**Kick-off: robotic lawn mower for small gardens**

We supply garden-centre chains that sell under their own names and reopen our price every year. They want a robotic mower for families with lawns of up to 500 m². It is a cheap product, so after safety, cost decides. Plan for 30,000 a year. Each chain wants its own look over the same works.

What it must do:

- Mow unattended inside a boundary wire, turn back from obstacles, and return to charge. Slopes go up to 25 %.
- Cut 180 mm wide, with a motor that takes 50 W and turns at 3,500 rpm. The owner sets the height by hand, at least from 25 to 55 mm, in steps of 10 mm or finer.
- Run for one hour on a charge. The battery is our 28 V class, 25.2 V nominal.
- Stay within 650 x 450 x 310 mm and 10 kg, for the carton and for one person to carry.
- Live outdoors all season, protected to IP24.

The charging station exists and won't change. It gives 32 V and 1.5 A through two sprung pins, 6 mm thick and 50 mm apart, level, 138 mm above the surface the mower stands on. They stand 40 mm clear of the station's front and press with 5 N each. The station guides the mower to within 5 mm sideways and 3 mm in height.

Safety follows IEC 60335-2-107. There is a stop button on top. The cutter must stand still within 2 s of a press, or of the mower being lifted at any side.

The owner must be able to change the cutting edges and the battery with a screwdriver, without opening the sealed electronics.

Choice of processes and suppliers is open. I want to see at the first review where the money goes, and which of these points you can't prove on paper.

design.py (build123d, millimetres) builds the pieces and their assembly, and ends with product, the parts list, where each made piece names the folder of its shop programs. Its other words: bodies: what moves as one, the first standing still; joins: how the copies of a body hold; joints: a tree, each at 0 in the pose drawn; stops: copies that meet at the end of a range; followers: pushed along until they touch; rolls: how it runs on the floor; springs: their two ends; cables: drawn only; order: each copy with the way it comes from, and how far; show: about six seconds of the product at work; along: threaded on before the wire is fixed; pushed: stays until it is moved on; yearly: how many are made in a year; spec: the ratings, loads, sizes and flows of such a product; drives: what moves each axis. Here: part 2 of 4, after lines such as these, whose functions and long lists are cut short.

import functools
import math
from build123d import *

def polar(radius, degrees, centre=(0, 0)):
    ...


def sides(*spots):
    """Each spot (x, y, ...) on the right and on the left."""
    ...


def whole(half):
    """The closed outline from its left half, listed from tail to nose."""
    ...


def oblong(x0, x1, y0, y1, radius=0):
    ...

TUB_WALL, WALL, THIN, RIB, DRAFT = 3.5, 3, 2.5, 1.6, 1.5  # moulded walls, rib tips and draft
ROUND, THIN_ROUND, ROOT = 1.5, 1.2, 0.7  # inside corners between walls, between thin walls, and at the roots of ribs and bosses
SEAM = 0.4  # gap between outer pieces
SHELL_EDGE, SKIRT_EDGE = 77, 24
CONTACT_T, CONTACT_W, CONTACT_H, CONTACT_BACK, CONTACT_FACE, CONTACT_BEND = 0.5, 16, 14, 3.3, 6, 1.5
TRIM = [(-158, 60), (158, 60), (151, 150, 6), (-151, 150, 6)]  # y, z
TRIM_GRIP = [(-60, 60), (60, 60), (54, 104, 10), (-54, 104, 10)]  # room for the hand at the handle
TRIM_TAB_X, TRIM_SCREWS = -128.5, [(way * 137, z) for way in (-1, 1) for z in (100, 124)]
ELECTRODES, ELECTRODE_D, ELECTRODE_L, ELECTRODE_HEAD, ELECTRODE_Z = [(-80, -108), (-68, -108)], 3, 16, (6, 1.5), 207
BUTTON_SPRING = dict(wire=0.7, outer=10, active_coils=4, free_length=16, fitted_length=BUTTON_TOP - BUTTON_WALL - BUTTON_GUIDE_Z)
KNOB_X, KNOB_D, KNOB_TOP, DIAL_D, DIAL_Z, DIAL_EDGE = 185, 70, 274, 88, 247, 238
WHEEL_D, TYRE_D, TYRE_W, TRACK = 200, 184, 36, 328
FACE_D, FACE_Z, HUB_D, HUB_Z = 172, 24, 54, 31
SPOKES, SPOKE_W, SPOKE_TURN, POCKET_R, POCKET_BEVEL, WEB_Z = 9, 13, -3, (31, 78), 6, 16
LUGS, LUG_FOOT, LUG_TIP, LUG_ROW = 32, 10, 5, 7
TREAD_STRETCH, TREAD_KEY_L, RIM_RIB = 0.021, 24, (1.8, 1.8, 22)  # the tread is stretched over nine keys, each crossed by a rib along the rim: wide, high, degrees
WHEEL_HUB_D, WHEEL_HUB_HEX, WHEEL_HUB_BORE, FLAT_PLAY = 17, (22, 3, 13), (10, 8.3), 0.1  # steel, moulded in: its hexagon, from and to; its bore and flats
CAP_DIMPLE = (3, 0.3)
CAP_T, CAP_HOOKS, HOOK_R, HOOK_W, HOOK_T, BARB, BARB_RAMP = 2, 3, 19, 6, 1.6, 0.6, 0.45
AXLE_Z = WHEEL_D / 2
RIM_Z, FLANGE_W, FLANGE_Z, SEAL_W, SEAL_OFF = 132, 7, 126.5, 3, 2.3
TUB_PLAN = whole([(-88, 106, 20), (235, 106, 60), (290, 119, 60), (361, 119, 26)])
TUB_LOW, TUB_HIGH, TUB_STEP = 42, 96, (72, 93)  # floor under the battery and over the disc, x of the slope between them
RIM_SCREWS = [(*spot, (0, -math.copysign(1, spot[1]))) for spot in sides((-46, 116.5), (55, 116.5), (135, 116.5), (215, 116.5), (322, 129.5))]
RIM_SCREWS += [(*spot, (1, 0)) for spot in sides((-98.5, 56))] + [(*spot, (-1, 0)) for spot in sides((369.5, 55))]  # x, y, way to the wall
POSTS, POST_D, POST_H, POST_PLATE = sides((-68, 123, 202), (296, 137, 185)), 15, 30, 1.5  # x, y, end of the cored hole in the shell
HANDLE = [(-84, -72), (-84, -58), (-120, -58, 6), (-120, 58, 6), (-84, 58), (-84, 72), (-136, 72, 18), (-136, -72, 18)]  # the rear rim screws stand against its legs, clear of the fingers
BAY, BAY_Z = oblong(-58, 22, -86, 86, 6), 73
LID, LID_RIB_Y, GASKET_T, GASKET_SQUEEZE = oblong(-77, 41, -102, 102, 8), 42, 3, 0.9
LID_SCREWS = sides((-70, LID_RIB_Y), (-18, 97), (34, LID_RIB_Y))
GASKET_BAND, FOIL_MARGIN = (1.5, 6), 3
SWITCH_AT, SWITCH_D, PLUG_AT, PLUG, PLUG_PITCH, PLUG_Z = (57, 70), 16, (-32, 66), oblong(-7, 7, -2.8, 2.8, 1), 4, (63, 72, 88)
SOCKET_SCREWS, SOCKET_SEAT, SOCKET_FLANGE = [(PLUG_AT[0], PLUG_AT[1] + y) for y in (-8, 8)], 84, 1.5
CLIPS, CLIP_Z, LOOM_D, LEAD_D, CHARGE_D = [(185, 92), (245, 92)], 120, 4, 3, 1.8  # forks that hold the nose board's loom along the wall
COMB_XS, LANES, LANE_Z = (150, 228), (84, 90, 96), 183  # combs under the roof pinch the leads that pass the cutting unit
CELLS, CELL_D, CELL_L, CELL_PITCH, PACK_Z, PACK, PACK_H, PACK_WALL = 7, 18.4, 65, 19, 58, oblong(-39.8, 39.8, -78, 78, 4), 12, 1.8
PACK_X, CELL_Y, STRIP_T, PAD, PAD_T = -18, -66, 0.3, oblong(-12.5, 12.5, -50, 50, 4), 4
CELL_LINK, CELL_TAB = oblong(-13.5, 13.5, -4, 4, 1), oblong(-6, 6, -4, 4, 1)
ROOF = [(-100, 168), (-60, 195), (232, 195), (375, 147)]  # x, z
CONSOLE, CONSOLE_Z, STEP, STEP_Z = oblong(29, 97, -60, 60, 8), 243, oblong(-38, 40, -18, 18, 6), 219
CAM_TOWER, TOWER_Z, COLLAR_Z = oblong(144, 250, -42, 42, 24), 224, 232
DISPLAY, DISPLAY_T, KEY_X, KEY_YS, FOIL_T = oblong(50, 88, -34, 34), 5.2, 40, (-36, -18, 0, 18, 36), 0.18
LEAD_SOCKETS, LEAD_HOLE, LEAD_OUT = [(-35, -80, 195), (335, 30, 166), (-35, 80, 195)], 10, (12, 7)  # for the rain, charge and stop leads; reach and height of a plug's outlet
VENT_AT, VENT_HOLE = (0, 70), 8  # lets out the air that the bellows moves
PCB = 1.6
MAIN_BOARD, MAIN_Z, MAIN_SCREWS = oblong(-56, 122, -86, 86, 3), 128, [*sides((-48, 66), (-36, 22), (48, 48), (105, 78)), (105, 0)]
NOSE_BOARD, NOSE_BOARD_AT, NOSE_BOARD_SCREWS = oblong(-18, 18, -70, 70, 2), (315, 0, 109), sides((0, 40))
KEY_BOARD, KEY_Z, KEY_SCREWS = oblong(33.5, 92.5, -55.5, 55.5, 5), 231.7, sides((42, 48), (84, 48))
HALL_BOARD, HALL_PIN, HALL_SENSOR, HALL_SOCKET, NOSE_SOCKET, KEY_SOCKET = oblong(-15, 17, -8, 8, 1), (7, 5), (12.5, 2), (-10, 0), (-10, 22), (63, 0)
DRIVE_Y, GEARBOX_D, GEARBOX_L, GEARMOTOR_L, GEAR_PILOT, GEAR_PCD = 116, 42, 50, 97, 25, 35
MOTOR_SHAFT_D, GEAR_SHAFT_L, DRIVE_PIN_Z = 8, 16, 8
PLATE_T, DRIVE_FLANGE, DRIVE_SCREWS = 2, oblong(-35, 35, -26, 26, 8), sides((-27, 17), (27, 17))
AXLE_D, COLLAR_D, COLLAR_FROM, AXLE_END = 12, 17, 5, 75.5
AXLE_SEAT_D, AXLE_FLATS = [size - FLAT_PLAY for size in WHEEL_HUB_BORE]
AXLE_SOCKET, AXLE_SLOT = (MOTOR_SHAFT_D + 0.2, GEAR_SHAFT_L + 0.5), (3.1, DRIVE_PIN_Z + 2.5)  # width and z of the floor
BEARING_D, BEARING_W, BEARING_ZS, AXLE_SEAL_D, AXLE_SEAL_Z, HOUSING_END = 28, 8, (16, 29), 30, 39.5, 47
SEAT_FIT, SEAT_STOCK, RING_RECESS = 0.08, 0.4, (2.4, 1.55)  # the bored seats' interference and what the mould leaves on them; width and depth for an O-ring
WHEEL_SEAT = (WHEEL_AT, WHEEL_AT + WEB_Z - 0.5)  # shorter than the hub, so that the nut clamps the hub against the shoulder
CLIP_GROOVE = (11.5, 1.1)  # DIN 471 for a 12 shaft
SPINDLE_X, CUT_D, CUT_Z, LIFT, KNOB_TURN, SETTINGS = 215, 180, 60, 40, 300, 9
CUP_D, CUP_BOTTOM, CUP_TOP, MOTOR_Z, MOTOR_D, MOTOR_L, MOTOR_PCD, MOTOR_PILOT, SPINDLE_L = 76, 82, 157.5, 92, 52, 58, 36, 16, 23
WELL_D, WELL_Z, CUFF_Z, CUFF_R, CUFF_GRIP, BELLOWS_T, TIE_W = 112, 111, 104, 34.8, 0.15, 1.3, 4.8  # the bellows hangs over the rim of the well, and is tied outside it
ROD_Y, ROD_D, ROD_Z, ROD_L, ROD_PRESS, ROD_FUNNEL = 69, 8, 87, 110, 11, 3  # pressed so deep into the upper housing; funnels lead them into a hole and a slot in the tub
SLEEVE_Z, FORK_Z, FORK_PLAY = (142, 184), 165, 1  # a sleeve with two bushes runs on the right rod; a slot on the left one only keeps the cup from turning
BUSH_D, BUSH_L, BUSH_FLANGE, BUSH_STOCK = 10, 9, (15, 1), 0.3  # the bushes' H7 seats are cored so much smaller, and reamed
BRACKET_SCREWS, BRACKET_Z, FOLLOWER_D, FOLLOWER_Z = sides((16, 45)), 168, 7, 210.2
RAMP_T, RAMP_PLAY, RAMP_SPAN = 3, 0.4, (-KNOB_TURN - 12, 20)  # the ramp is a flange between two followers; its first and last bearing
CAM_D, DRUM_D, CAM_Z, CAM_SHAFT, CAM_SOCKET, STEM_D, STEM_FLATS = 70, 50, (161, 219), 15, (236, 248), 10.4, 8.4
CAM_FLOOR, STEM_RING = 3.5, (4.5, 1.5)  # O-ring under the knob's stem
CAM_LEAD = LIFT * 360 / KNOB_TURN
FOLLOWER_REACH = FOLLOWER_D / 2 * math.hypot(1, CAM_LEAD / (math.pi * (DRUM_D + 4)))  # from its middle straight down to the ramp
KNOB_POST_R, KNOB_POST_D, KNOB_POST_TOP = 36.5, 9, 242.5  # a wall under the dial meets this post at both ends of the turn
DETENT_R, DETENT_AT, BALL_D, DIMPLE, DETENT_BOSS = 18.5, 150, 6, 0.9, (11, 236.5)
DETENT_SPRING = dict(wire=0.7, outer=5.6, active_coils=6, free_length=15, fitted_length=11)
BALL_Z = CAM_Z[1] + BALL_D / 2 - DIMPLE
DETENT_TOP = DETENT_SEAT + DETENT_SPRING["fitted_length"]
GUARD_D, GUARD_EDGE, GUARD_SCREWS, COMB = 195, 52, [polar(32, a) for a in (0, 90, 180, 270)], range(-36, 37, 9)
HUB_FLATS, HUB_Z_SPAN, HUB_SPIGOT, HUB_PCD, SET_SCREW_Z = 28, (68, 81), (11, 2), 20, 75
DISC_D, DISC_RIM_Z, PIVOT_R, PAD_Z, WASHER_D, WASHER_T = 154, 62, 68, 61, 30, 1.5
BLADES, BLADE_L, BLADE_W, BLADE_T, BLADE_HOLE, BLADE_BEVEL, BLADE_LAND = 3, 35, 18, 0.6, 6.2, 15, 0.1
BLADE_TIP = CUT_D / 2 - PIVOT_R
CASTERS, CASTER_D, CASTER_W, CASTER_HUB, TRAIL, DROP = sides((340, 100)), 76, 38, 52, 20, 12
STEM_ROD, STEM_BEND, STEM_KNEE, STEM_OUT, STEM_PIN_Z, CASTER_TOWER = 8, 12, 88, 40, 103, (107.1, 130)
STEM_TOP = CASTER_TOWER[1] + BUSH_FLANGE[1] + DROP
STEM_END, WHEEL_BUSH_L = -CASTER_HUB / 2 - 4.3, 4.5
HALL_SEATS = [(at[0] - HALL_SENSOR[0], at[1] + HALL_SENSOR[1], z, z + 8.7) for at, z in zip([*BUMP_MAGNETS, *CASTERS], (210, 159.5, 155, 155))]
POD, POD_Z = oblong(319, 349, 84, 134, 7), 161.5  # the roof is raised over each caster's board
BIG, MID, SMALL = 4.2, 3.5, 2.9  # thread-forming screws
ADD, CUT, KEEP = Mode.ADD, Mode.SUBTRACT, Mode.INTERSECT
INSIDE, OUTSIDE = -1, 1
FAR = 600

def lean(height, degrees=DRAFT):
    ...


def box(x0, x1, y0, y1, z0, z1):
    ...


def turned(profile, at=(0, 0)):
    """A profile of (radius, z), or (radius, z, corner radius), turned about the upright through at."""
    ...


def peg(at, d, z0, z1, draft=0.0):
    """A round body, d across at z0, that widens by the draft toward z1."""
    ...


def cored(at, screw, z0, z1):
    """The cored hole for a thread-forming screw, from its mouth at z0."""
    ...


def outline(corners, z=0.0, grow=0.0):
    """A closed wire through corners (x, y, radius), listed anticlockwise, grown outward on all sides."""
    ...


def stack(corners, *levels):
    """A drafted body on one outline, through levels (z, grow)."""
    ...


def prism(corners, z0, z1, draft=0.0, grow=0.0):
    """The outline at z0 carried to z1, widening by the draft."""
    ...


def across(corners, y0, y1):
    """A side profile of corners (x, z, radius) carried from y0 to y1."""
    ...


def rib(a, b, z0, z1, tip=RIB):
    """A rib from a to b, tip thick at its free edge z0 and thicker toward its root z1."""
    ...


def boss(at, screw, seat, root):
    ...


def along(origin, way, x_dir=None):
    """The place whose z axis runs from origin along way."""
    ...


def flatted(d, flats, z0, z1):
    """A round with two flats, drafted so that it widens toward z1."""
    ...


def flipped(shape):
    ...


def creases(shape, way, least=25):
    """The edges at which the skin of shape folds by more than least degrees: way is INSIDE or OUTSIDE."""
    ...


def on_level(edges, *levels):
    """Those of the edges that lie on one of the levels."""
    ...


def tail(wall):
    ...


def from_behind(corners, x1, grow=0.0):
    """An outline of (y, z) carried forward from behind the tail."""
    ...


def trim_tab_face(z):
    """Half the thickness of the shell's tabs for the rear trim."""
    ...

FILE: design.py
def make_rear_trim():
    seats = [along((TRIM_TAB_X - trim_tab_face(z + 3.6), y, z), (-1, 0, 0)) for y, z in TRIM_SCREWS]
    with BuildPart() as room:
        add(tail(WALL))
        add([boss((0, 0), MID, 0, 25).moved(seat) for seat in seats], mode=CUT)
    with BuildPart() as trim:
        add(tail(0))
        add(room.part, mode=CUT)
        add(from_behind(TRIM, TRIM_TAB_X + 2, -SEAM), mode=KEEP)
        add(box(TRIM_TAB_X - 5 - SEAM, 0, -FAR, FAR, TRIM_SCREWS[1][1] + 10, FAR), mode=CUT)
        add([box(-FAR, FAR, -FAR, FAR, 0, SHELL_EDGE), from_behind(TRIM_GRIP, 0), *[cored((0, 0), MID, 0, 11.5).moved(seat) for seat in seats]], mode=CUT)
    return trim.part


def rim_radius(z):
    return FACE_D / 2 + lean(FACE_Z - 2 - abs(z), 0.6)


def rim_ribs(shrink=0.0):
    (wide, high, span), r = RIM_RIB, rim_radius(0) * (1 - shrink)
    corners = [(r - 1, -wide / 2 - 0.1), (r + high - 0.1, -wide / 2), (r + high, 0), (r + high - 0.1, wide / 2), (r - 1, wide / 2 + 0.1)]
    arc = Solid.revolve(Face(Wire.make_polygon([(x, 0, z) for x, z in corners])), span, Axis.Z)
    return [arc.rotate(Axis.Z, a - span / 2) for a in range(0, 360, 360 // SPOKES)]


def tread_keys(end, root, grow=0.0):
    return [rib(polar(FACE_D / 2 - 2.3, a), polar(FACE_D / 2 + 2.4 + grow, a), end + math.copysign(grow, end), root, 2.4 + grow) for a in range(0, 360, 360 // SPOKES)]


def hexagon(flats):
    return [polar(flats / math.sqrt(3), a) for a in range(30, 360, 60)]


def wheel_hub_body():
    flats, low, high = WHEEL_HUB_HEX
    return peg((0, 0), WHEEL_HUB_D, 0, WEB_Z).fuse(prism(hexagon(flats), low, high))


def make_wheel_hub():
    with BuildPart() as hub:
        add(wheel_hub_body())
        with BuildSketch():
            Circle(WHEEL_HUB_BORE[0] / 2)
            Rectangle(WHEEL_HUB_D, WHEEL_HUB_BORE[1], mode=KEEP)
        extrude(amount=WEB_Z, mode=CUT)
    return hub.part


def make_wheel():
    back, half, (inner, outer), ledge = -TYRE_W / 2, math.pi / SPOKES, POCKET_R, HUB_Z - CAP_T
    edge = lambda r: half - math.asin(SPOKE_W / 2 / r)
    pocket = lambda r, corner: whole([(inner, (inner - SPOKE_W / 2 / math.sin(half)) * math.tan(half), corner), (*polar(r, math.degrees(edge(r))), corner), (r / math.cos(edge(r)), 0, 0.72 * r)])

    def dish(w):
        body = Solid.make_loft([outline(pocket(outer - POCKET_BEVEL, 4.8), WEB_Z - w, 0.8 * w - 3.2), outline(pocket(outer + 0.7 * POCKET_BEVEL, 3.6), HUB_Z + 1, w + 1.4)], ruled=True)
        return body.fillet(THIN_ROUND + 0.6 * w, on_level(body.edges(), WEB_Z - w))

    with BuildPart() as room:
        add(turned([(0, back - 1), (FACE_D / 2 - WALL + lean(FACE_Z - back, 0.6), back - 1), (FACE_D / 2 - WALL, FACE_Z - WALL, THIN_ROUND), (HUB_D / 2 + 4, HUB_Z - 1 - WALL, WALL), (HUB_D / 2 + 1, ledge - WALL, WALL),
                    (HOOK_R + 2.3 + WALL, ledge - WALL, THIN_ROUND), (HOOK_R + 2 + WALL, WEB_Z - WALL), (0, WEB_Z - WALL)]))
        with PolarLocations(0, SPOKES, 180 / SPOKES):
            add(dish(WALL), mode=CUT)
        fillet(creases(room.part, OUTSIDE).filter_by_position(Axis.Z, WEB_Z, HUB_Z), THIN_ROUND)
        add(prism(hexagon(WHEEL_HUB_HEX[0] + 2 * WALL), 0, WEB_Z, 1), mode=CUT)
        fillet(on_level(creases(room.part, OUTSIDE), WEB_Z - WALL), THIN_ROUND)
        with PolarLocations(0, SPOKES, 180 / SPOKES):
            add(rib((8, 0), (FACE_D / 2, 0), 5, HUB_Z, RIB), mode=CUT)
    with BuildPart() as wheel:
        add(turned([(0, back), (rim_radius(back), back), (rim_radius(0), 0), (FACE_D / 2, FACE_Z - 2), (FACE_D / 2 - 1.5, FACE_Z), (HUB_D / 2 + 2, HUB_Z - 0.8), (HUB_D / 2 + 0.4, HUB_Z - 0.8), (HUB_D / 2 + 0.3, ledge),
                    (HOOK_R + 2.3, ledge), (HOOK_R + 2, WEB_Z, THIN_ROUND), (0, WEB_Z)]))
        with PolarLocations(0, SPOKES, 180 / SPOKES):
            add(dish(0), mode=CUT)
        add(room.part, mode=CUT)
        add([*rim_ribs(), *tread_keys(TREAD_KEY_L / 2, 0), *tread_keys(-TREAD_KEY_L / 2, 0)])
        add(wheel_hub_body(), mode=CUT)
        with BuildSketch(Plane.XY.offset(WEB_Z)):  # windows for the cap's hooks
            with PolarLocations(HOOK_R - 1.4, CAP_HOOKS):
                Rectangle(3, HOOK_W + 0.6)
        extrude(amount=-WALL, mode=CUT)
    return wheel.part


def make_tread():
    half, r, bore = TYRE_W / 2, TYRE_D / 2, lambda z: rim_radius(0) * (1 - TREAD_STRETCH) - z * lean(1, 0.6)
    lug = [(r - 1.5, -LUG_FOOT / 2 - 0.5), (WHEEL_D / 2, -LUG_TIP / 2, 1), (WHEEL_D / 2, LUG_TIP / 2, 1), (r - 1.5, LUG_FOOT / 2 + 0.5)]
    rows = [stack(lug, (0, 0), (half - 3, -0.15), (half - 0.5, -0.9)), stack(lug, (-LUG_ROW, -0.15), (0, 0), (LUG_ROW, -0.15)), stack(lug, (0.5 - half, -0.9), (3 - half, -0.15), (0, 0))]
    with BuildPart() as tread:
        with BuildSketch(Plane.XZ):
            Polygon((bore(-half), -half), (r - 1.2, -half), (r - 0.2, 1 - half), (r, 0), (r - 0.2, half - 1), (r - 1.2, half), (bore(half), half), align=None)
        revolve(axis=Axis.Z)
        add([rows[(0, 1, 2, 1)[k % 4]].rotate(Axis.Z, k * 360 / LUGS) for k in range(LUGS)])  # outer, middle, inner, middle row
        add([*rim_ribs(TREAD_STRETCH), *tread_keys(TREAD_KEY_L / 2, -half - 1, 0.05)], mode=CUT)
    return tread.part


def make_hub_cap():
    catch, under = WEB_Z - WALL - 0.1, HUB_Z - CAP_T
    with BuildPart() as cap:
        with BuildSketch(Plane.XZ):
            Polygon((0, under), (HUB_D / 2, under), (HUB_D / 2 - 0.1, HUB_Z - 0.7), (HUB_D / 2 - 0.9, HUB_Z),
                    (CAP_DIMPLE[0] / 2 + 0.3, HUB_Z), (CAP_DIMPLE[0] / 2, HUB_Z - CAP_DIMPLE[1]), (0, HUB_Z - CAP_DIMPLE[1]), align=None)
        revolve(axis=Axis.Z)
        hook = across([(HOOK_R - HOOK_T - 0.3, under + 0.5), (HOOK_R - HOOK_T, catch - 3), (HOOK_R - 0.5, catch - 3), (HOOK_R + 0.1 + BARB, catch - 0.9), (HOOK_R + 0.1 + BARB, catch - BARB_RAMP),
                       (HOOK_R, catch), (HOOK_R, under + 0.5)], -5, 5)
        with PolarLocations(0, CAP_HOOKS):
            add(hook & rib((0, 0), (HUB_D, 0), catch - 3.5, HUB_Z, HOOK_W - 0.4))
    return cap.part


# ---------------------------------------------------------------- chassis
def tub_body(wall=0.0):
    with BuildPart() as body:
        add(prism(TUB_PLAN, RIM_Z + wall, TUB_LOW - 5, -1, -wall))
        add(across([(-120, TUB_LOW + wall), (TUB_STEP[0] - 0.7 * wall, TUB_LOW + wall, 8 - wall), (TUB_STEP[1] - 0.7 * wall, TUB_HIGH + wall, 5 + wall), (400, TUB_HIGH + wall), (400, 150), (-120, 150)], -150, 150), mode=KEEP)
        add(prism(BAY, BAY_Z + wall, TUB_LOW - 1, 1, wall), mode=CUT)
        folds = [edge for edge in creases(body.part, OUTSIDE) if (edge @ 0.5).Z < RIM_Z - 1]
        mouth = [edge for edge in folds if BAY[0][0] - 6 < (edge @ 0.5).X < BAY[1][0] + 6 and abs((edge @ 0.5).Y) < BAY[2][1] + 6]  # outside, the lid's gasket lies beside it
        fillet([edge for edge in folds if wall or edge not in mouth], ROUND + TUB_WALL - wall)
        fillet(creases(body.part, INSIDE), ROUND + wall)
        add([peg(at, 18.5 + 1.5 * wall, CASTER_TOWER[0] + wall, TUB_HIGH - 1, 2) for at in CASTERS], mode=CUT)
    return body.part


def seal_ring(z0, z1, width, draft=0.0):
    """A band along the rim's groove, width wide at z0."""
    return prism(TUB_PLAN, z0, z1, draft, SEAL_OFF + width / 2) - prism(TUB_PLAN, z0, z1, -draft, SEAL_OFF - width / 2)


def ear(x, y, way, radius, reach, z0, z1):
    """A lug with a round end at x, y that reaches back to the wall."""
    return prism([(-radius, -radius, radius - 0.5), (reach, -radius - 2), (reach, radius + 2), (-radius, radius, radius - 0.5)], z0, z1, -1).moved(Location((x, y, 0), math.degrees(math.atan2(way[1], way[0]))))


def drive_frame(way):
    return along((0, way * DRIVE_Y, AXLE_Z), (0, way, 0), (1, 0, 0))


def bush_seats(at, z0, z1, stock):
    """The bore for two flanged bushes, one from each end. stock: what is still to be reamed from it."""
    r, middle = (BUSH_D - stock) / 2, (z0 + z1) / 2
    mouth, waist = BUSH_D / 2 + 0.4, r - (stock and lean(middle - z0, 0.55))
    return turned([(0, z0 - 1), (mouth, z0 - 1), (mouth, z0), (r, z0 + mouth - r), *[(waist, middle)] * (stock > 0), (r, z1 - mouth + r), (mouth, z1), (mouth, z1 + 1), (0, z1 + 1)], at)


def rod_socket(at, d, mouth, end, funnel):
    r, way = d / 2, math.copysign(1, end - mouth)
    return turned([(0, mouth - way), (r + funnel, mouth - way), (r + funnel, mouth), (r, mouth + way * 4 / 3 * funnel), (r, end), (0, end)], at)


def rod_slot(x):
    """The plan of a slot in which the left rod finds its own distance from the right one."""
    r = ROD_D / 2 + 0.1
    return oblong(x - r, x + r, ROD_Y - r - FORK_PLAY, ROD_Y + r + FORK_PLAY, r - 0.3)


def gearbox_bore():
    r, (wide, deep) = GEARBOX_D / 2, RING_RECESS
    return turned([(0, 1), (r + wide + 0.1, 1), (r + wide + 0.05, -deep), (r + 0.3, -deep), (r + 0.15, -16), (0, -16)])


def plug_hole(at, z0, z1, play):
    """For an MR30 plug."""
    return prism(PLUG, z0, z1, grow=play).moved(Location((*at, 0)))


def make_tub(stock=0.0):
    floor, well, rod, slot, rod_floor = TUB_HIGH + TUB_WALL, (SPINDLE_X, 0), (SPINDLE_X, -ROD_Y), rod_slot(SPINDLE_X), ROD_Z - 0.3
    under = lambda x: BAY_Z if x < 0 else TUB_LOW if x < TUB_STEP[0] else TUB_HIGH
    nose_screws = [(NOSE_BOARD_AT[0] + x, y) for x, y in NOSE_BOARD_SCREWS]
    to_wall, round_tie = lambda y: (0, -math.copysign(1, y)), peg(well, WELL_D + 20, CUFF_Z - 1, RIM_Z, 45)
    with BuildPart() as room:
        add(tub_body(TUB_WALL))
        add([peg(well, WELL_D, WELL_Z, TUB_HIGH, 1), *[peg(at, 11, MAIN_Z - 11, under(at[0]), 1) for at in MAIN_SCREWS], *[boss(at, SMALL, NOSE_BOARD_AT[2], TUB_HIGH) for at in nose_screws]], mode=CUT)
        fillet([edge for edge in on_level(creases(room.part, OUTSIDE), TUB_LOW + TUB_WALL, BAY_Z + TUB_WALL, floor) if abs(edge.center().Y) < CASTERS[1][1] - 15], THIN_ROUND)
        add([*[boss(at, SMALL, MAIN_Z, MAIN_Z - 12) for at in MAIN_SCREWS], *[boss(at, MID, TUB_LOW + 14, TUB_LOW) for at in LID_SCREWS],
             *[rib((x, y), (x, math.copysign(110, y)), TUB_LOW + 13, TUB_LOW, 4) for x, y in LID_SCREWS[2:4]], *[boss(at, SMALL, SOCKET_SEAT, BAY_Z) for at in SOCKET_SCREWS],
             *[peg(at, BUSH_D + 5.5, CASTER_TOWER[1], CASTER_TOWER[0], 1) for at in CASTERS],
             *[rib(polar(BUSH_D / 2 + 1, a, at), polar(28, a, at), CASTER_TOWER[1] - 8, TUB_HIGH, 2) for at in CASTERS for a in (0, 90, 180, 270)],
             *[rib(polar(WELL_D / 2 - 1, a, well), polar(175, a, well), floor + 8, TUB_HIGH, 2) - round_tie for a in (55, 125, 235, 305)],
             *[rib((TUB_STEP[1] + 5, y), (SPINDLE_X - 47, y), floor + 8, TUB_HIGH, 2) - round_tie for y in (-28, 28)],
             *[rib((x, way * 88), (x, way * 110), BAY_Z, TUB_LOW, 2) for x in (-40, 4) for way in (-1, 1)],
             *[rib((x0, y), (x1, y), BAY_Z - 8, TUB_LOW, 2) for x0, x1 in ((-90, -60), (24, TUB_STEP[1])) for y in (-28, 28)],
             *[rib((x, y - 6), (x, y + 25), CLIP_Z + 8, TUB_HIGH, 2) for x, y in CLIPS]], mode=CUT)
    with BuildPart() as grip_room:
        add(prism(HANDLE, RIM_Z - WALL, RIM_Z - 19, 1, -WALL - 0.3))
        fillet([edge for edge in on_level(grip_room.edges(), RIM_Z - WALL) if edge.center().X < TUB_PLAN[0][0] - FLANGE_W], ROUND)
    with BuildPart() as tub:
        add(tub_body())
        add(prism(TUB_PLAN, RIM_Z, FLANGE_Z, -1, FLANGE_W))
        fillet(on_level(creases(tub.part, INSIDE), FLANGE_Z), THIN_ROUND)
        add([*[ear(x, y, way, 5.5, 6, RIM_Z, RIM_Z - WALL) for x, y, way in RIM_SCREWS], *[peg(at, 2 * BIG + 0.4, RIM_Z - 1, RIM_Z - 15, -0.6) for at in RIM_SCREWS],
             *[ear(x, y, to_wall(y), 9.5, 13, RIM_Z, RIM_Z - WALL) for x, y, _ in POSTS],
             *[rib((x + dx, y + math.copysign(3, y)), (x + dx, y - math.copysign(22, y)), RIM_Z - 14, RIM_Z - 1, 2) for x, y, _ in POSTS for dx in (-7, 7)],
             peg(rod, ROD_D + 5, rod_floor - THIN, TUB_HIGH + 1, 1), prism(slot, rod_floor - THIN, TUB_HIGH + 1, 1, THIN)])
        add(prism(HANDLE, RIM_Z, RIM_Z - 18, -1))
        add(grip_room.part - prism(TUB_PLAN, RIM_Z, FLANGE_Z, -1, FLANGE_W) - prism(TUB_PLAN, RIM_Z, TUB_LOW, -1), mode=CUT)
        with Locations(drive_frame(-1), drive_frame(1)):  # seats of the wheel drives
            add([peg((0, 0), GEARBOX_D + 8.4, 0, -13, 0.6), *[boss(at, BIG, 0, -13) for at in DRIVE_SCREWS]])
        add(room.part, mode=CUT)
        groove = seal_ring(RIM_Z - SEAL_W, RIM_Z + 1, SEAL_W + 1.1, 1).solid()
        add(groove.fillet(0.5, on_level(groove.edges(), RIM_Z - SEAL_W)), mode=CUT)
        with Locations(drive_frame(-1), drive_frame(1)):
            add([gearbox_bore(), *[cored(at, BIG, 0, -12) for at in DRIVE_SCREWS]], mode=CUT)
        add([peg(well, WELL_D - 2 * THIN, WELL_Z + 1, TUB_HIGH - 1, 1), peg(SWITCH_AT, SWITCH_D + 0.2, TUB_LOW - 1, TUB_LOW + 4), plug_hole(PLUG_AT, BAY_Z - 1, BAY_Z + 4, 0.2),
             *[cored(at, SMALL, SOCKET_SEAT, SOCKET_SEAT - 8.7) for at in SOCKET_SCREWS],
             *[peg(at, 5.5, MAIN_Z - 11 - THIN, under(at[0]) - 1, 1) for at in MAIN_SCREWS], *[cored(at, SMALL, MAIN_Z, MAIN_Z - 10.5) for at in MAIN_SCREWS],
             *[cored(at, SMALL, NOSE_BOARD_AT[2], floor) for at in nose_screws], *[cored(at, MID, TUB_LOW, TUB_LOW + 11.5) for at in LID_SCREWS],
             *[cored(at, BIG, RIM_Z, RIM_Z - 16) for at in RIM_SCREWS], *[peg(at, 4.5, RIM_Z - 4, RIM_Z + 1) for at in POSTS],
             *[rib((x - 3, y), (x + 3, y), CLIP_Z - LOOM_D / 2 - 0.2, CLIP_Z + 9, LOOM_D + 0.2) for x, y in CLIPS],
             rod_socket(rod, ROD_D + 0.15, floor, rod_floor, ROD_FUNNEL), stack(slot, (floor + 1, ROD_FUNNEL + 0.75), (floor - 4 / 3 * ROD_FUNNEL, 0.1), (rod_floor, 0)),
             *[bush_seats(at, *CASTER_TOWER, stock) for at in CASTERS]], mode=CUT)
    return tub.part


def make_rim_seal():
    with BuildPart() as seal:
        add(seal_ring(0, SEAL_W, SEAL_W))
    return seal.part


def housing_body(wall=0.0):
    roof = [(x, z - 1.1 * wall if k in (0, len(ROOF) - 1) else z - wall, 20 - wall if 0 < k < len(ROOF) - 1 else 0) for k, (x, z) in enumerate(ROOF)]
    tower = lambda plan, top: stack(plan, (180, -wall + lean(top - 180)), (top - wall, -wall))
    walls, pod = prism(TUB_PLAN, RIM_Z - wall, 200, -2, -wall), prism(POD, POD_Z - wall, 146, 6, -wall)
    with BuildPart() as body:
        add(across([(ROOF[0][0], 100), (ROOF[-1][0], 100), *roof[::-1]], -150, 150) & walls)
        fillet(creases(body.part, OUTSIDE).filter_by_position(Axis.Z, RIM_Z + 1, FAR), ROUND + WALL - wall)
        add([tower(CONSOLE, CONSOLE_Z), tower(STEP, STEP_Z), tower(CAM_TOWER, TOWER_Z), peg(LEAD_SOCKETS[1], 22 - 2 * wall, LEAD_SOCKETS[1][2] - wall, 145, 2)])
        fillet(on_level(creases(body.part, OUTSIDE), CONSOLE_Z - wall, STEP_Z - wall, TOWER_Z - wall), ROUND if wall else FOIL_MARGIN - 0.2)
        fillet(creases(body.part, INSIDE).filter_by_position(Axis.Z, ROOF[0][1], FAR), ROUND)
        add([pod & walls, flipped(pod) & walls])
    return body.part


def make_upper_housing():
    knob, detent, rods = (KNOB_X, 0), polar(DETENT_R, DETENT_AT, (KNOB_X, 0)), sides((SPINDLE_X, ROD_Y))
    pins = [(x + HALL_PIN[0], y - HALL_PIN[1], z, roof) for x, y, z, roof in HALL_SEATS]
    shaft, post, rod_top = CAM_SHAFT / 2 + 0.2, (KNOB_X + KNOB_POST_R, 0), ROD_Z + ROD_L
    lanes = [*zip([-y for y in LANES], (LOOM_D, LEAD_D, LEAD_D)), *zip(LANES, (CHARGE_D, LEAD_D, LEAD_D))]
    comb = lambda x, way: rib((x, way * (LANES[0] - 5)), (x, way * 110), LANE_Z - 4, 196, 2) - [rib((x - 3, y), (x + 3, y), LANE_Z + 2.2, LANE_Z - 5, d - 0.2) for y, d in lanes]
    with BuildPart() as room:
        add(housing_body(WALL))
        add([*[boss(at, SMALL, KEY_Z + PCB, CONSOLE_Z) for at in KEY_SCREWS], *[boss(at, SMALL, at[2], at[3] + 6) for at in HALL_SEATS],
             *[peg(at, 3.6, at[2], at[3] + 6, 0.6) for at in pins], *[peg(at, 2, at[2] + 0.5, at[2] - 2.5) for at in pins],
             *[peg(at, ROD_D + 5, rod_top - ROD_PRESS, 196, 1) for at in rods], peg(knob, CAM_SHAFT + 5, CAM_Z[1] + 0.4, TOWER_Z, 1), peg(detent, DETENT_BOSS[0] - 1, CAM_Z[1] + 0.4, TOWER_Z, 1),
             *[rib((x, -125), (x, 125), 186, 196) for x in (-45, 120)], *[comb(x, way) for x in COMB_XS for way in (-1, 1)]], mode=CUT)
    with BuildPart() as housing:
        add([housing_body(), prism(TUB_PLAN, RIM_Z, RIM_Z + THIN, -1, FLANGE_W)])
        fillet(on_level(creases(housing.part, INSIDE), RIM_Z + THIN), ROUND)
        add([*[ear(x, y, way, 5.5, 6, RIM_Z, RIM_Z + THIN) for x, y, way in RIM_SCREWS],
             peg(knob, CAM_SHAFT + 7.5, COLLAR_Z, TOWER_Z - 1, 1), peg(detent, DETENT_BOSS[0], DETENT_BOSS[1], TOWER_Z - 1, 0.6),
             peg(post, KNOB_POST_D, KNOB_POST_TOP, TOWER_Z - 1, 0.7), rib((post[0], -15), (post[0], 15), DIAL_EDGE - 2, TOWER_Z - 1, 2),
             *[peg(at, 6, at[3] + 1.8, at[3] - 4, 2) for at in (HALL_SEATS[0], *HALL_SEATS[2:])], *[peg(at, ROD_D + 5, rod_top + THIN, ROOF[1][1] - 1, 1) for at in rods]])
        fillet(on_level(creases(housing.part, INSIDE), TOWER_Z, ROOF[1][1]), ROOT)
        add(room.part, mode=CUT)
        add(seal_ring(RIM_Z - 0.7, RIM_Z + 0.5, 1.4))  # the tongue that presses the seal
        add([turned([(0, CAM_Z[1]), (shaft + 0.5, CAM_Z[1]), (shaft, CAM_Z[1] + 1), (shaft, COLLAR_Z - 2.6), (shaft + 1.35, COLLAR_Z - 2.6), (shaft + 1.4, COLLAR_Z + 1), (0, COLLAR_Z + 1)], knob),
             peg(detent, BALL_D + 0.1, DETENT_TOP, CAM_Z[1], 0.6), peg(post, KNOB_POST_D - 4.6, KNOB_POST_TOP - THIN, TOWER_Z - 4, 0.7), peg(VENT_AT, VENT_HOLE, ROOF[1][1] - 4, ROOF[1][1] + 1),
             *[peg(at, BIG + 0.5, RIM_Z - 1, RIM_Z + 4) for at in RIM_SCREWS], *[peg(at, LEAD_HOLE, at[2] - 4, at[2] + 1) for at in LEAD_SOCKETS],
             *[cored(at, SMALL, KEY_Z + PCB, CONSOLE_Z - 1.2) for at in KEY_SCREWS], *[cored(at, SMALL, at[2], at[3]) for at in HALL_SEATS],
             *[rod_socket(at, ROD_D - 0.06, rod_top - ROD_PRESS, rod_top, 0.6) for at in rods],
             prism([(x, y, 1) for x, y, _ in DISPLAY], CONSOLE_Z - 4, CONSOLE_Z + 1, grow=-2), *[peg((KEY_X, y), 11, CONSOLE_Z - 4, CONSOLE_Z + 1) for y in KEY_YS]], mode=CUT)
    return housing.part


def make_keypad_foil():
    with BuildPart() as foil:
        add(prism(CONSOLE, 0, FOIL_T, grow=-FOIL_MARGIN))
    return foil.part


def make_battery_lid():
    """z = 0 is the face that lies on the tub."""
    seat = GASKET_T - GASKET_SQUEEZE
    with BuildPart() as lid:
        add(prism(LID, 0, -seat - THIN, -2))
        add(prism(BAY, 1, -seat, grow=GASKET_BAND[1] + 0.8), mode=CUT)
        add([rib((PACK_X + x, -84), (PACK_X + x, 84), PACK_Z - PACK_H - TUB_LOW, -seat - 1) for x in (-26, 0, 26)])
        add([rib((BAY[0][0] + 1, y), (BAY[1][0] - 1, y), PACK_Z - PACK_H - TUB_LOW, -seat - 1) for y in (-LID_RIB_Y, 0, LID_RIB_Y)])  # from screw to screw
        add([rib((PACK_X + x, way * (PACK[2][1] + 0.4)), (PACK_X + x, way * 84), 10, -seat - 1) for x in (-26, 26) for way in (-1, 1)])  # these set the pack sideways
        with Locations(*LID_SCREWS):
            Hole(MID / 2 + 0.25)
    return lid.part


def make_lid_gasket():
    with BuildPart() as gasket:
        add(prism(BAY, 0, GASKET_T, grow=GASKET_BAND[1]))
        add(prism(BAY, 0, GASKET_T, grow=GASKET_BAND[0]), mode=CUT)
    return gasket.part


def make_battery_pad():
    with BuildPart() as pad:
        add(prism(PAD, 0, PAD_T))
    return pad.part


def cell_ys():
    return [CELL_Y + k * CELL_PITCH for k in range(CELLS)]


def make_pack_half():
    """One of two equal halves; z = 0 is the seam."""
    floor, pin_y, end = PACK_WALL - PACK_H, PACK[2][1] - 7, CELL_L / 2 + STRIP_T + 0.75
    with BuildPart() as cradles:
        add([rib((x, PACK[0][1] + 1), (x, cell_ys()[-1] + CELL_PITCH / 2), -4, floor - 0.5, 1.2) for x in (-22, 22)])
        with BuildSketch(Plane.YZ):
            with Locations(*[(y, 0) for y in cell_ys()]):
                Circle(CELL_D / 2 + 0.05)
        extrude(amount=30, both=True, mode=CUT)
    with BuildPart() as half:
        add(prism(PACK, 0, -PACK_H, -1))
        add(prism(PACK, 0, floor, -1, -PACK_WALL), mode=CUT)
        fillet(creases(half.part, INSIDE), 1)
        add(cradles.part)
        add([rib((x, PACK[0][1] + 4), (x, cell_ys()[-1] + 8), -2.5, floor - 0.5, 1.2) for x in (-end, end)])
        add([peg((x, pin_y), 4.4, 0, floor - 0.5, 0.6) for x in (-31, 31)])
        fillet(creases(half.part, INSIDE), 0.5)
        add(peg((31, pin_y), 2, -0.5, 2.5))
        add(peg((-31, pin_y), 2.2, 1, floor + 1, -0.5), mode=CUT)
        add(plug_hole((PACK_X - PLUG_AT[0], PLUG_AT[1]), -PACK_H - 1, floor + 1, 0.05), mode=CUT)
    return half.part


def cell_strip(plan):
    with BuildPart() as strip:
        add(prism(plan, 0, STRIP_T))
    return strip.part


def make_cell_link():
    return cell_strip(CELL_LINK)


def make_cell_tab():
    return cell_strip(CELL_TAB)


def make_charging_contact():
    """z = 0 is the seat, the origin the screw."""
    with BuildPart() as contact:
        with BuildSketch(Plane.XZ):
            face, t = CONTACT_FACE, CONTACT_T
            add(Face(outline([(-CONTACT_BACK, 0), (face, 0, CONTACT_BEND + t), (face, CONTACT_H), (face - t, CONTACT_H), (face - t, t, CONTACT_BEND), (-CONTACT_BACK, t)])))
        extrude(amount=CONTACT_W / 2, both=True)
        with Locations((0, 0, CONTACT_T)):
            Hole(SMALL / 2 + 0.15)
    return contact.part


def electrode_profile():
    """Radius and z; z = 0 is under the head."""
    r, (head, high) = ELECTRODE_D / 2, ELECTRODE_HEAD
    return [(0, -ELECTRODE_L), (r - 0.3, -ELECTRODE_L), (r, 0.5 - ELECTRODE_L), (r, 0), (head / 2, 0), (head / 2, high - 0.5), (head / 2 - 0.6, high), (0, high)]


def make_rain_electrode():
    with BuildPart() as pin:
        with BuildSketch(Plane.XZ):
            Polygon(*electrode_profile(), align=None)
        revolve(axis=Axis.Z)
    return pin.part


def coil_spring(spring):
    with BuildPart() as coil:
        with BuildSketch():
            Circle(spring["outer"] / 2)
            Circle(spring["outer"] / 2 - spring["wire"], mode=CUT)
        extrude(amount=spring["fitted_length"])
    return coil.part


def make_button_spring():
    return coil_spring(BUTTON_SPRING)


def make_detent_spring():
    return coil_spring(DETENT_SPRING)


def bare_board(plan, holes):
    with BuildPart() as board:
        add(prism(plan, 0, PCB))
        for x, y, d in holes:
            with Locations((x, y, PCB)):
                Hole(d / 2)
    return board.part


def make_main_board():
    return bare_board(MAIN_BOARD, [(*at, 3.2) for at in MAIN_SCREWS])


def make_nose_board():
    return bare_board(NOSE_BOARD, [(*at, 3.2) for at in NOSE_BOARD_SCREWS])


def make_keypad_board():
    return bare_board(KEY_BOARD, [(*at, 3.2) for at in KEY_SCREWS])


def make_hall_board():
    return bare_board(HALL_BOARD, [(0, 0, 3.2), (*HALL_PIN, 2.2)])


# ---------------------------------------------------------------- wheel drive
def gearbox_holes():
    return [polar(GEAR_PCD / 2, a) for a in (45, 135, 225, 315)]


def make_motor_plate():
    with BuildPart() as plate:
        add(prism(DRIVE_FLANGE, 0, PLATE_T))
        with BuildSketch():
            Circle(GEAR_PILOT / 2 + 0.05)
            with Locations(*gearbox_holes()):
                Circle(1.7)
            with Locations(*DRIVE_SCREWS):
                Circle(BIG / 2 + 0.25)
        extrude(amount=PLATE_T, mode=CUT)
    return plate.part

def make_axle_housing(stock=0.0):
    """stock: what is still to be bored from the seats."""
    r, seal, bell, flange = (BEARING_D - SEAT_FIT) / 2, (AXLE_SEAL_D - SEAT_FIT) / 2, GEARBOX_D / 2, PLATE_T + WALL
    shoulder, first, (wide, deep) = (BEARING_ZS[0] + BEARING_W, BEARING_ZS[1]), BEARING_ZS[0], RING_RECESS
    with BuildPart() as housing:
        add(prism(DRIVE_FLANGE, PLATE_T, flange, -1))
        with BuildSketch(Plane.XZ):
            Polygon((0, flange), (bell + 3, flange), (bell + 2.8, 10), (r + 3.7, first + 1.5), (r + 3.3, HOUSING_END), (0, HOUSING_END), align=None)
        revolve(axis=Axis.Z)
        fillet(creases(housing.part, INSIDE), ROUND)
        gusset = across([(0, flange - 1), (33, flange - 1), (33, flange + 1), (r + 2, HOUSING_END - 6), (0, HOUSING_END - 6)], -5, 5) & rib((0, 0), (40, 0), HOUSING_END, 0, RIB)
        with PolarLocations(0, 2):
            add(gusset)
        fillet(creases(housing.part, INSIDE), ROOT)
        with BuildSketch(Plane.XZ):  # O-ring recess, bell, two seats for 6001 bearings, and the seal's seat
            Polygon((0, PLATE_T), (bell + wide + 0.1, PLATE_T), (bell + wide + 0.1, PLATE_T + deep), (bell, PLATE_T + deep), (bell - 0.2, 8.5), (r + 0.5, first - 0.8), (r - stock / 2, first), (r - stock, shoulder[0]),
                    (r - 1.4, shoulder[0]), (r - 1.3, shoulder[1]), (r - stock, shoulder[1]), (r - stock / 2, shoulder[1] + BEARING_W), (r + 0.4, AXLE_SEAL_Z),
                    (seal - stock, AXLE_SEAL_Z), (seal - stock / 2, HOUSING_END - 0.5), (seal + 0.5, HOUSING_END), (0, HOUSING_END), align=None)
        revolve(axis=Axis.Z, mode=CUT)
        fillet(creases(housing.part, INSIDE).filter_by_position(Axis.Z, flange, first - 1), ROUND)
        with Locations(*[(x, y, flange) for x, y in DRIVE_SCREWS]):
            Hole(BIG / 2 + 0.25)
    return housing.part


def axle_profile():
    """Radius and z, from the gearbox's end: collar, bearing seats, clip groove, wheel seat, relief, M8."""
    r, hub, clip, (shoulder, seat) = AXLE_D / 2, AXLE_SEAT_D / 2, BEARING_ZS[1] + BEARING_W, WHEEL_SEAT
    return [(COLLAR_D / 2, COLLAR_FROM), (COLLAR_D / 2, BEARING_ZS[0]), (r, BEARING_ZS[0]), (r, clip), (CLIP_GROOVE[0] / 2, clip), (CLIP_GROOVE[0] / 2, clip + CLIP_GROOVE[1]), (r, clip + CLIP_GROOVE[1]),
            (r, shoulder - 0.3), (r - 0.2, shoulder), (hub, shoulder), (hub, seat - 0.5), (hub - 0.5, seat), (3.1, seat), (3.1, seat + 2), (4, seat + 2), (4, AXLE_END - 0.8), (3.2, AXLE_END)]


def make_axle():
    with BuildPart() as axle:
        with BuildSketch(Plane.XZ):
            Polygon((0, COLLAR_FROM), *axle_profile(), (0, AXLE_END), align=None)
        revolve(axis=Axis.Z)
        r, floor = AXLE_SOCKET[0] / 2, AXLE_SOCKET[1]
        add(turned([(0, 0), (r, 0), (r, floor), (0, floor + lean(r, 31))]), mode=CUT)
        add(box(-20, 20, -AXLE_SLOT[0] / 2, AXLE_SLOT[0] / 2, 0, AXLE_SLOT[1]), mode=CUT)  # the gearbox's cross pin drives in this slot
        add([box(-20, 20, way * 10 - 10 + way * AXLE_FLATS / 2, way * 10 + 10 + way * AXLE_FLATS / 2, WHEEL_SEAT[0], AXLE_END) for way in (-1, 1)], mode=CUT)
    return axle.part


# ---------------------------------------------------------------- cutting unit, about the spindle
def cup_radius(z):
    return CUP_D / 2 - lean(CUP_TOP - z, 0.7)


def motor_holes():
    return [polar(MOTOR_PCD / 2, a) for a in (45, 135, 225, 315)]


def make_motor_cup(stock=0.0):
    low, deck_z, step, rim = cup_radius(CUP_BOTTOM), MOTOR_Z - THIN, 23, CUP_TOP - THIN
    sleeve, slot = (0, -ROD_Y), rod_slot(0)
    with BuildPart() as cup:
        add(prism([(-9, -ROD_Y - 9, 8), (9, -ROD_Y - 9, 8), (25, -46, 8), (25, 46, 8), (9, ROD_Y + 9, 8), (-9, ROD_Y + 9, 8), (-20, 30), (-20, -30)], CUP_TOP, rim, -1))
        add([peg((0, 0), CUP_D, CUP_TOP, CUP_BOTTOM, -0.7), turned([(0, SLEEVE_Z[0]), (7.6, SLEEVE_Z[0]), (7.8, rim), (7.8, CUP_TOP), (7.5, SLEEVE_Z[1]), (0, SLEEVE_Z[1])], sleeve), prism(slot, FORK_Z, rim + 1, 1, THIN),
             *[boss(at, MID, BRACKET_Z, rim + 1) for at in BRACKET_SCREWS]])
        fillet(on_level(creases(cup.part, INSIDE), rim, CUP_TOP), ROOT)
        add([rib((0, way * (CUP_D / 2 - 1.5)), (0, way * (ROD_Y - 6.5)), top, rim + 1, 2) for way, top in ((-1, SLEEVE_Z[1] - 14), (1, FORK_Z - 1))])
        fillet(creases(cup.part, INSIDE).filter_by_position(Axis.X, -2, 2), ROOT)
        with BuildSketch(Plane.XZ):
            add(Face(outline([(0, MOTOR_Z), (step + THIN, MOTOR_Z, THIN), (step + THIN + 0.2, CUP_BOTTOM + THIN, THIN_ROUND), (low - THIN, CUP_BOTTOM + THIN, THIN_ROUND), (CUP_D / 2 - THIN, CUP_TOP), (0, CUP_TOP)])))
            add(Face(outline([(0, CUP_BOTTOM), (step + 0.2, CUP_BOTTOM), (step, deck_z, THIN_ROUND), (0, deck_z)])))
            Polygon((CUFF_R - 0.05, CUP_BOTTOM), (CUP_D, CUP_BOTTOM), (CUP_D, CUP_BOTTOM + 0.8 * BELLOWS_T), (CUFF_R, CUP_BOTTOM + 0.8 * BELLOWS_T), align=None)
        revolve(axis=Axis.Z, mode=CUT)
        add([turned([(10.9, deck_z - 7), (13.2, deck_z - 7), (13.4, deck_z + 1), (10.9, deck_z + 1)]), *[boss(at, MID, CUP_BOTTOM + 14, CUP_BOTTOM + 1) for at in GUARD_SCREWS]])  # seat of the shaft seal
        fillet(max(on_level(creases(cup.part, INSIDE), deck_z), key=lambda edge: edge.length), ROOT)
        add([peg((0, 0), MOTOR_PILOT + 0.1, deck_z - 1, MOTOR_Z + 1), *[peg(at, 4.5, deck_z - 1, MOTOR_Z + 1) for at in motor_holes()], bush_seats(sleeve, *SLEEVE_Z, stock),
             stack(slot, (rim - 1, 1), (CUP_TOP, 0.1), (FORK_Z + 1, 0)),
             *[cored(at, MID, CUP_BOTTOM, CUP_BOTTOM + 11.5) for at in GUARD_SCREWS], *[cored(at, MID, BRACKET_Z, rim - 1) for at in BRACKET_SCREWS]], mode=CUT)
    return cup.part


def bracket_face():
    """x of the bracket's wall, just clear of the cam."""
    return KNOB_X + CAM_D / 2 + 1.5 - SPINDLE_X


def make_lift_bracket():
    x, (screw_x, screw_y), top = bracket_face() + 1.6, BRACKET_SCREWS[1], FOLLOWER_Z + 6
    with BuildPart() as bracket:
        add(prism(oblong(x - 1.6, screw_x + 5, -screw_y - 6, screw_y + 6, 3), BRACKET_Z, BRACKET_Z + THIN, -1))
        gable = prism([(-36, BRACKET_Z + 1), (36, BRACKET_Z + 1), (7, top, 4), (-7, top, 4)], 0, 20).moved(Location(Plane.YZ))
        add(gable & rib((x, -50), (x, 50), top + 1, BRACKET_Z, 2.1))
        fillet(max(creases(bracket.part, INSIDE), key=lambda edge: (edge @ 0.5).X), THIN_ROUND)
        stay = across([(x, BRACKET_Z + 1), (screw_x + 4.5, BRACKET_Z + 1), (x + 2, top - 3), (x, top - 3)], -20, 20)
        add([stay & rib((0, y), (40, y), top, BRACKET_Z, 1.3) for y in (-5.5, 5.5)])
        reach = x + SPINDLE_X - KNOB_X - DRUM_D / 2 - 2
        with Locations(*[along((x, 0, z), (-1, 0, 0)) for z in (FOLLOWER_Z, FOLLOWER_Z - 2 * FOLLOWER_REACH - RAMP_T - RAMP_PLAY)]):  # over and under the ramp
            add(peg((0, 0), FOLLOWER_D, 0, reach) - peg((0, 0), 2.8, 1.3, reach, 1))
        fillet([edge for edge in creases(bracket.part, INSIDE) if edge.length > 15 and (edge @ 0.5).Z > BRACKET_Z + 2 * THIN], ROOT)
        with Locations(*[(*at, BRACKET_Z + THIN) for at in BRACKET_SCREWS]):
            Hole(MID / 2 + 0.25)
    return bracket.part


def under_ramp(drop):
    """All that lies more than drop under the top of the cam's ramp."""
    first, last = RAMP_SPAN
    start = FOLLOWER_Z - FOLLOWER_REACH - drop + CAM_LEAD * first / 360
    helix = lambda r, z: Edge.make_helix(CAM_LEAD, CAM_LEAD * (last + 8 - first) / 360, r, center=(0, 0, z))
    lines = [helix(r, z) for r, z in ((15, start), (45, start), (45, start - 60), (15, start - 60))]
    faces = [Face.make_surface_from_curves(a, b) for a, b in zip(lines, lines[1:] + lines[:1])]
    faces += [Face(Wire.make_polygon([line @ t for line in lines])) for t in (0, 1)]
    end = prism([(0, 0), (60, 0), polar(60, 12)], CAM_Z[0] - 65, CAM_Z[1]).rotate(Axis((0, 0, CAM_Z[1]), (1, 0, 0)), 3.5).rotate(Axis.Z, last)
    return Solid(Shell(faces)).fix().rotate(Axis.Z, first) - end


def make_height_cam():
    r, (floor, top) = CAM_SHAFT / 2, CAM_SOCKET
    rim = lambda wall: DRUM_D / 2 + 0.5 - wall
    drum = lambda wall: turned([(0, CAM_Z[0] - wall), (rim(wall), CAM_Z[0] - wall), (rim(wall) - lean(CAM_Z[1] - CAM_Z[0], 0.7), CAM_Z[1] - wall, THIN_ROUND + THIN - wall), (0, CAM_Z[1] - wall)])
    with BuildPart() as cam:
        add([drum(0), under_ramp(0) & peg((0, 0), CAM_D, *CAM_Z)])
        add(turned([(0, CAM_Z[1] - 1), (r + 0.1, CAM_Z[1] - 1), (r - 0.28, top - 0.6), (r - 0.8, top), (0, top)]))
        fillet([edge for edge in creases(cam.part, INSIDE) if abs((edge % 0.5).Z) < 0.5], THIN_ROUND)  # the roots of ramp and shaft
        add(drum(THIN), mode=CUT)
        add(under_ramp(RAMP_T), mode=CUT)
        add([peg((0, 0), 10, floor - CAM_FLOOR, CAM_Z[1] - 5, 0.6), flatted(STEM_D, STEM_FLATS, floor, top + 1)], mode=CUT)
        add([peg((0, 0), BIG + 0.3, floor - 4, floor + 1), peg((0, 0), STEM_RING[0] + 2 * STEM_RING[1] + 0.7, floor - 0.8 * STEM_RING[1], floor + 1)], mode=CUT)
        with Locations((0, 0, BALL_Z)):  # a dimple for each 5 mm of cutting height
            with PolarLocations(DETENT_R, SETTINGS, DETENT_AT, -KNOB_TURN, endpoint=True):
                Sphere(BALL_D / 2, rotation=(90, 0, 0), mode=CUT)
    return cam.part


def bellows_line():
    """The inner skin, from the lip that the guard clamps under the cup to the cuff round the well."""
    low, cuff, folds, root, crest = cup_radius(CUP_BOTTOM + 3), WELL_D / 2 + BELLOWS_T - CUFF_GRIP, 3, 40, 51
    z0, top = CUP_BOTTOM + 3.5, WELL_Z + BELLOWS_T
    pitch = (CUFF_Z - z0) / folds
    line = [(CUFF_R + 0.1, CUP_BOTTOM + BELLOWS_T), (low, CUP_BOTTOM + BELLOWS_T), (low, z0 + 1.2)]
    for z in (z0 + k * pitch for k in range(folds)):
        line += [(crest, z + pitch / 2 - 0.5), (crest, z + pitch / 2 + 0.5), (root, z + pitch - 1.8), (root, z + pitch + 1.8)]
    return [*line[:-1], (root, top), (cuff, top), (cuff + lean(top - CUFF_Z, 1), CUFF_Z)]


def make_bellows():
    with BuildPart() as bellows:
        with BuildSketch(Plane.XZ):
            add(Face(Wire.make_polygon(bellows_outline())))
        revolve(axis=Axis.Z)
    return bellows.part


def bellows_outline(thick=BELLOWS_T):
    line = [Vector(*p) for p in bellows_line()]
    outward = [Vector((b - a).Y, -(b - a).X).normalized() for a, b in zip(line, line[1:])]
    pairs = zip([outward[0], *outward], [*outward, outward[-1]])
    return [*line, *[p + (a + b) * (thick / (1 + a.dot(b))) for p, (a, b) in zip(line, pairs)][::-1]]


def comb_slots():
    """The gaps between the guard's teeth, in front and behind."""
    slot = prism([(-4.6, GUARD_EDGE - 2), (4.6, GUARD_EDGE - 2), (3.2, GUARD_EDGE + 12, 2.5), (-3.2, GUARD_EDGE + 12, 2.5)], GUARD_D / 2 - 8, GUARD_D).moved(Location(Plane.YZ))
    return [slot.rotate(Axis.Z, end + a) for end in (0, 180) for a in COMB]


def make_blade_guard():
    r, top = GUARD_D / 2, CUP_BOTTOM
    with BuildPart() as guard:
        with BuildSketch(Plane.XZ):
            add(Face(outline([(22.5, top - THIN), (75.5, top - THIN, 8), (r - 3.5, 69.5, 4), (r - THIN, GUARD_EDGE), (r, GUARD_EDGE), (r - 1.1, 71.1, 6.5), (76.1, top, 10.5), (22.5, top)])))
        revolve(axis=Axis.Z)
        add([rib(polar(42, a), polar(74, a), top - THIN - 3.5, top - 1) for a in range(15, 360, 30)])
        add(comb_slots(), mode=CUT)
        with Locations(*[(*at, top) for at in GUARD_SCREWS]):
            Hole(MID / 2 + 0.25)
    return guard.part


def hub_holes():
    return [polar(HUB_PCD / 2, a) for a in (30, 150, 270)]


def make_disc_hub():
    (low, high), (spigot, deep) = HUB_Z_SPAN, HUB_SPIGOT
    with BuildPart() as hub:
        with BuildSketch(Plane.XY.offset(low)):
            RegularPolygon(HUB_FLATS / 2, 6, major_radius=False)
        extrude(amount=high - low)
        add(peg((0, 0), spigot, low - deep, low))
        with Locations((0, 0, high)):
            Hole(MOTOR_SHAFT_D / 2)
        with Locations(*[(*at, high) for at in hub_holes()]):
            Hole(2)
        add(peg((0, 0), 4, 0, HUB_FLATS).moved(along((0, 0, SET_SCREW_Z), (0, 1, 0))), mode=CUT)
    return hub.part


def make_cutting_disc():
    r, top, rim = DISC_D / 2, HUB_Z_SPAN[0], DISC_RIM_Z
    pivots = PolarLocations(PIVOT_R, BLADES)
    with BuildPart() as disc:
        with BuildSketch(Plane.XZ):
            bore = HUB_SPIGOT[0] / 2 + 0.05
            Polygon((bore, top - THIN), (24, top - THIN), (56, rim), (r, rim), (r - 0.1, rim + 4), (r - 2.1, rim + 4), (r - 2.2, rim + THIN), (56, rim + THIN), (24, top), (bore, top), align=None)
        revolve(axis=Axis.Z)
        with pivots:
            add([prism(oblong(-8, 8, -13, 13, 4), PAD_Z, rim + 0.5, 5, -0.3), peg((0, 0), 9.6, PAD_Z + 11.5, rim + 1, 1)])
            add(turned([(0, PAD_Z - 1), (2.5, PAD_Z - 1), (2.5, PAD_Z + 8), (2.45, PAD_Z + 9.5), (0, PAD_Z + 9.5)]), mode=CUT)  # for a heat-set insert M4 x 8 of 5 mm, with room for the melt
        with Locations(*[(*at, top) for at in hub_holes()]):
            Hole(2.25)
    return disc.part


def make_clamp_washer():
    with BuildPart() as washer:
        with BuildSketch():
            Circle(WASHER_D / 2)
            with Locations(*hub_holes()):
                Circle(2.25, mode=CUT)
        extrude(amount=WASHER_T)
    return washer.part


def blade_outline():
    heel, half = BLADE_TIP - BLADE_L, BLADE_W / 2
    return whole([(heel, 4, 0.5), (heel + 7, half, 0.5), (BLADE_TIP, half, 0.5)])


def make_blade():
    with BuildPart() as blade:
        add(prism(blade_outline(), 0, BLADE_T))
        with Locations((0, 0, BLADE_T)):
            Hole(BLADE_HOLE / 2)
        with BuildSketch(Plane.YZ):  # both long edges cut
            edge, land = BLADE_W / 2, BLADE_LAND
            for way in (-1, 1):
                add(Face(Wire.make_polygon([(way * edge, land), (way * (edge - 4), land + lean(4, BLADE_BEVEL)), (way * edge, 3)][::-way])))
        extrude(amount=BLADE_L, both=True, mode=CUT)
    return blade.part


# ---------------------------------------------------------------- casters
def stem_corners():
    return [(0, 0, STEM_TOP), (0, 0, STEM_KNEE), (0, STEM_OUT, STEM_KNEE), (-TRAIL, STEM_OUT, CASTER_D / 2), (-TRAIL, STEM_END, CASTER_D / 2)]


def make_caster_stem():
    with BuildPart() as stem:
        with BuildLine():
            FilletPolyline(*stem_corners(), radius=STEM_BEND)
        with BuildSketch(Plane.XY.offset(STEM_TOP)):
            Circle(STEM_ROD / 2)
        sweep()
        with Locations((0, 0, STEM_TOP)):
            Hole(2, 10)  # M4, for the magnet's screw
            Hole(1.65, 12)
        add(peg((0, 0), 3, -STEM_ROD, STEM_ROD).moved(along((0, 0, STEM_PIN_Z), (1, 0, 0))), mode=CUT)
    return stem.part


def make_caster_half():
    """One of two equal halves; z = 0 is the seam."""
    r, half, hub, bore, seat = CASTER_D / 2, CASTER_W / 2, CASTER_HUB / 2 - BUSH_FLANGE[1], STEM_ROD / 2 + 0.4, BUSH_D / 2
    shape = lambda w: [(0, 0), (r - w, 0), (r - 0.05 - w, 3, 10), (r - 2.5 - w, half - w, 8 - w), (22, half - w, 6), (12, half - 3 - w), (0, half - 3 - w)]
    with BuildPart() as room:
        with BuildSketch(Plane.XZ):
            add(Face(outline(shape(THIN))))
        revolve(axis=Axis.Z)
        add([peg((0, 0), 13.6, -1, half, 0.6), *[peg((x, 0), 5, 0, half, 0.6) for x in (-26, 26)]], mode=CUT)
        fillet(creases(room.part, OUTSIDE).filter_by_position(Axis.Z, 1, half), ROOT)
        add([rib(polar(5.5, a), polar(r, a), 1, half, 1.3) for a in range(30, 360, 60)], mode=CUT)
    with BuildPart() as wheel:
        with BuildSketch(Plane.XZ):
            add(Face(outline(shape(0))))
        revolve(axis=Axis.Z)
        add(room.part, mode=CUT)
        add(peg((0, 0), BUSH_FLANGE[0], hub, half - 4, 1))
        fillet(on_level(creases(wheel.part, INSIDE), half - 3), THIN_ROUND)
        add(peg((26, 0), 2.2, 0.5, -2.5))
        floor = hub - WHEEL_BUSH_L - 0.3
        add([turned([(0, -1), (bore + lean(floor + 1, 0.55), -1), (bore, floor), (seat, floor), (seat, hub - 0.4), (seat + 0.4, hub), (0, hub)]), peg((-26, 0), 2.4, -1, half - 3, -0.5)], mode=CUT)
    return wheel.part


# ---------------------------------------------------------------- bought parts, modelled simply
def ring(bore, outside, z0, z1):
    return turned([(bore / 2, z0), (outside / 2, z0), (outside / 2, z1), (bore / 2, z1)])


@functools.cache
def pan_screw(d, length, head, high, point=0.12):
    """point: the length of the tip, in diameters."""
    tip = d / 2 - point * d / 2 if point > 0.5 else d / 2 - point * d
    with BuildPart() as screw:
        add(turned([(0, -length), (min(tip, 0.1 * d) if point > 0.5 else tip, -length), (d / 2, point * d - length), (d / 2, 0), (head / 2, 0), (head / 2, 0.5 * high), (0.32 * head, high), (0, high)]))
        with BuildSketch(Plane.XY.offset(high)):
            Rectangle(0.55 * head, 0.12 * head)
            Rectangle(0.12 * head, 0.55 * head)
        extrude(amount=-0.55 * high, mode=CUT)
    return screw.part


def tapping_screw(d, length):
    return pan_screw(d, length, round(1.9 * d, 1), round(0.83 * d, 1), 0.8)


@functools.cache
def cap_screw(d, length, head):
    with BuildPart() as screw:
        add(turned([(0, -length), (0.38 * d, -length), (d / 2, 0.12 * d - length), (d / 2, 0), (head / 2, 0), (head / 2, d), (0, d)]))
        with BuildSketch(Plane.XY.offset(d)):
            RegularPolygon(0.4 * d, 6, major_radius=False)
        extrude(amount=-0.55 * d, mode=CUT)
    return screw.part


@functools.cache
def nut(d, flats, high, collar=0.0):
    with BuildPart() as body:
        with BuildSketch():
            RegularPolygon(flats / 2, 6, major_radius=False)
        extrude(amount=high)
        add(peg((0, 0), 0.92 * flats, 0, high + collar))
        add(peg((0, 0), d, 0, high + collar), mode=CUT)
    return body.part


def dowel(d, length):
    return turned([(0, 0), (0.4 * d, 0), (d / 2, 0.1 * d), (d / 2, length - 0.1 * d), (0.4 * d, length), (0, length)])


def o_ring(bore, cord):
    return Solid.make_torus((bore + cord) / 2, cord / 2)


def shaft_seal(shaft, outside):
    r, out = shaft / 2, outside / 2
    return turned([(r + 1.5, 0), (out - 0.4, 0), (out, 0.7), (out, 6.3), (out - 0.4, 7), (out - 1.3, 7), (out - 1.4, 2), (r + 2.1, 2), (r + 2.5, 6), (r + 1.6, 6.6), (r, 5), (r + 1.4, 2), (r, 0.6)])


def make_flanged_bush(length=BUSH_L):
    """Its outside as sold, its bore as it is once pressed in."""
    r = BUSH_D / 2 + 0.02
    return turned([(ROD_D / 2 + 0.04, -length), (r - 0.4, -length), (r, 0.8 - length), (r, 0), (BUSH_FLANGE[0] / 2, 0), (BUSH_FLANGE[0] / 2, BUSH_FLANGE[1]), (ROD_D / 2 + 0.04, BUSH_FLANGE[1])])


def make_spring_pin():
    return (ring(1.8, 3, -8, 8) - box(-0.18, 0.18, -2, 0, -9, 9)).solid()


def make_circlip():
    r = CLIP_GROOVE[0] / 2
    return (ring(2 * r, 2 * r + 3.6, 0, 1).fuse(box(-5, 5, -r - 3, -r + 1, 0, 1)) - peg((0, 0), 2 * r, -1, 2) - box(-1.6, 1.6, -12, 0, -1, 2)).solid()
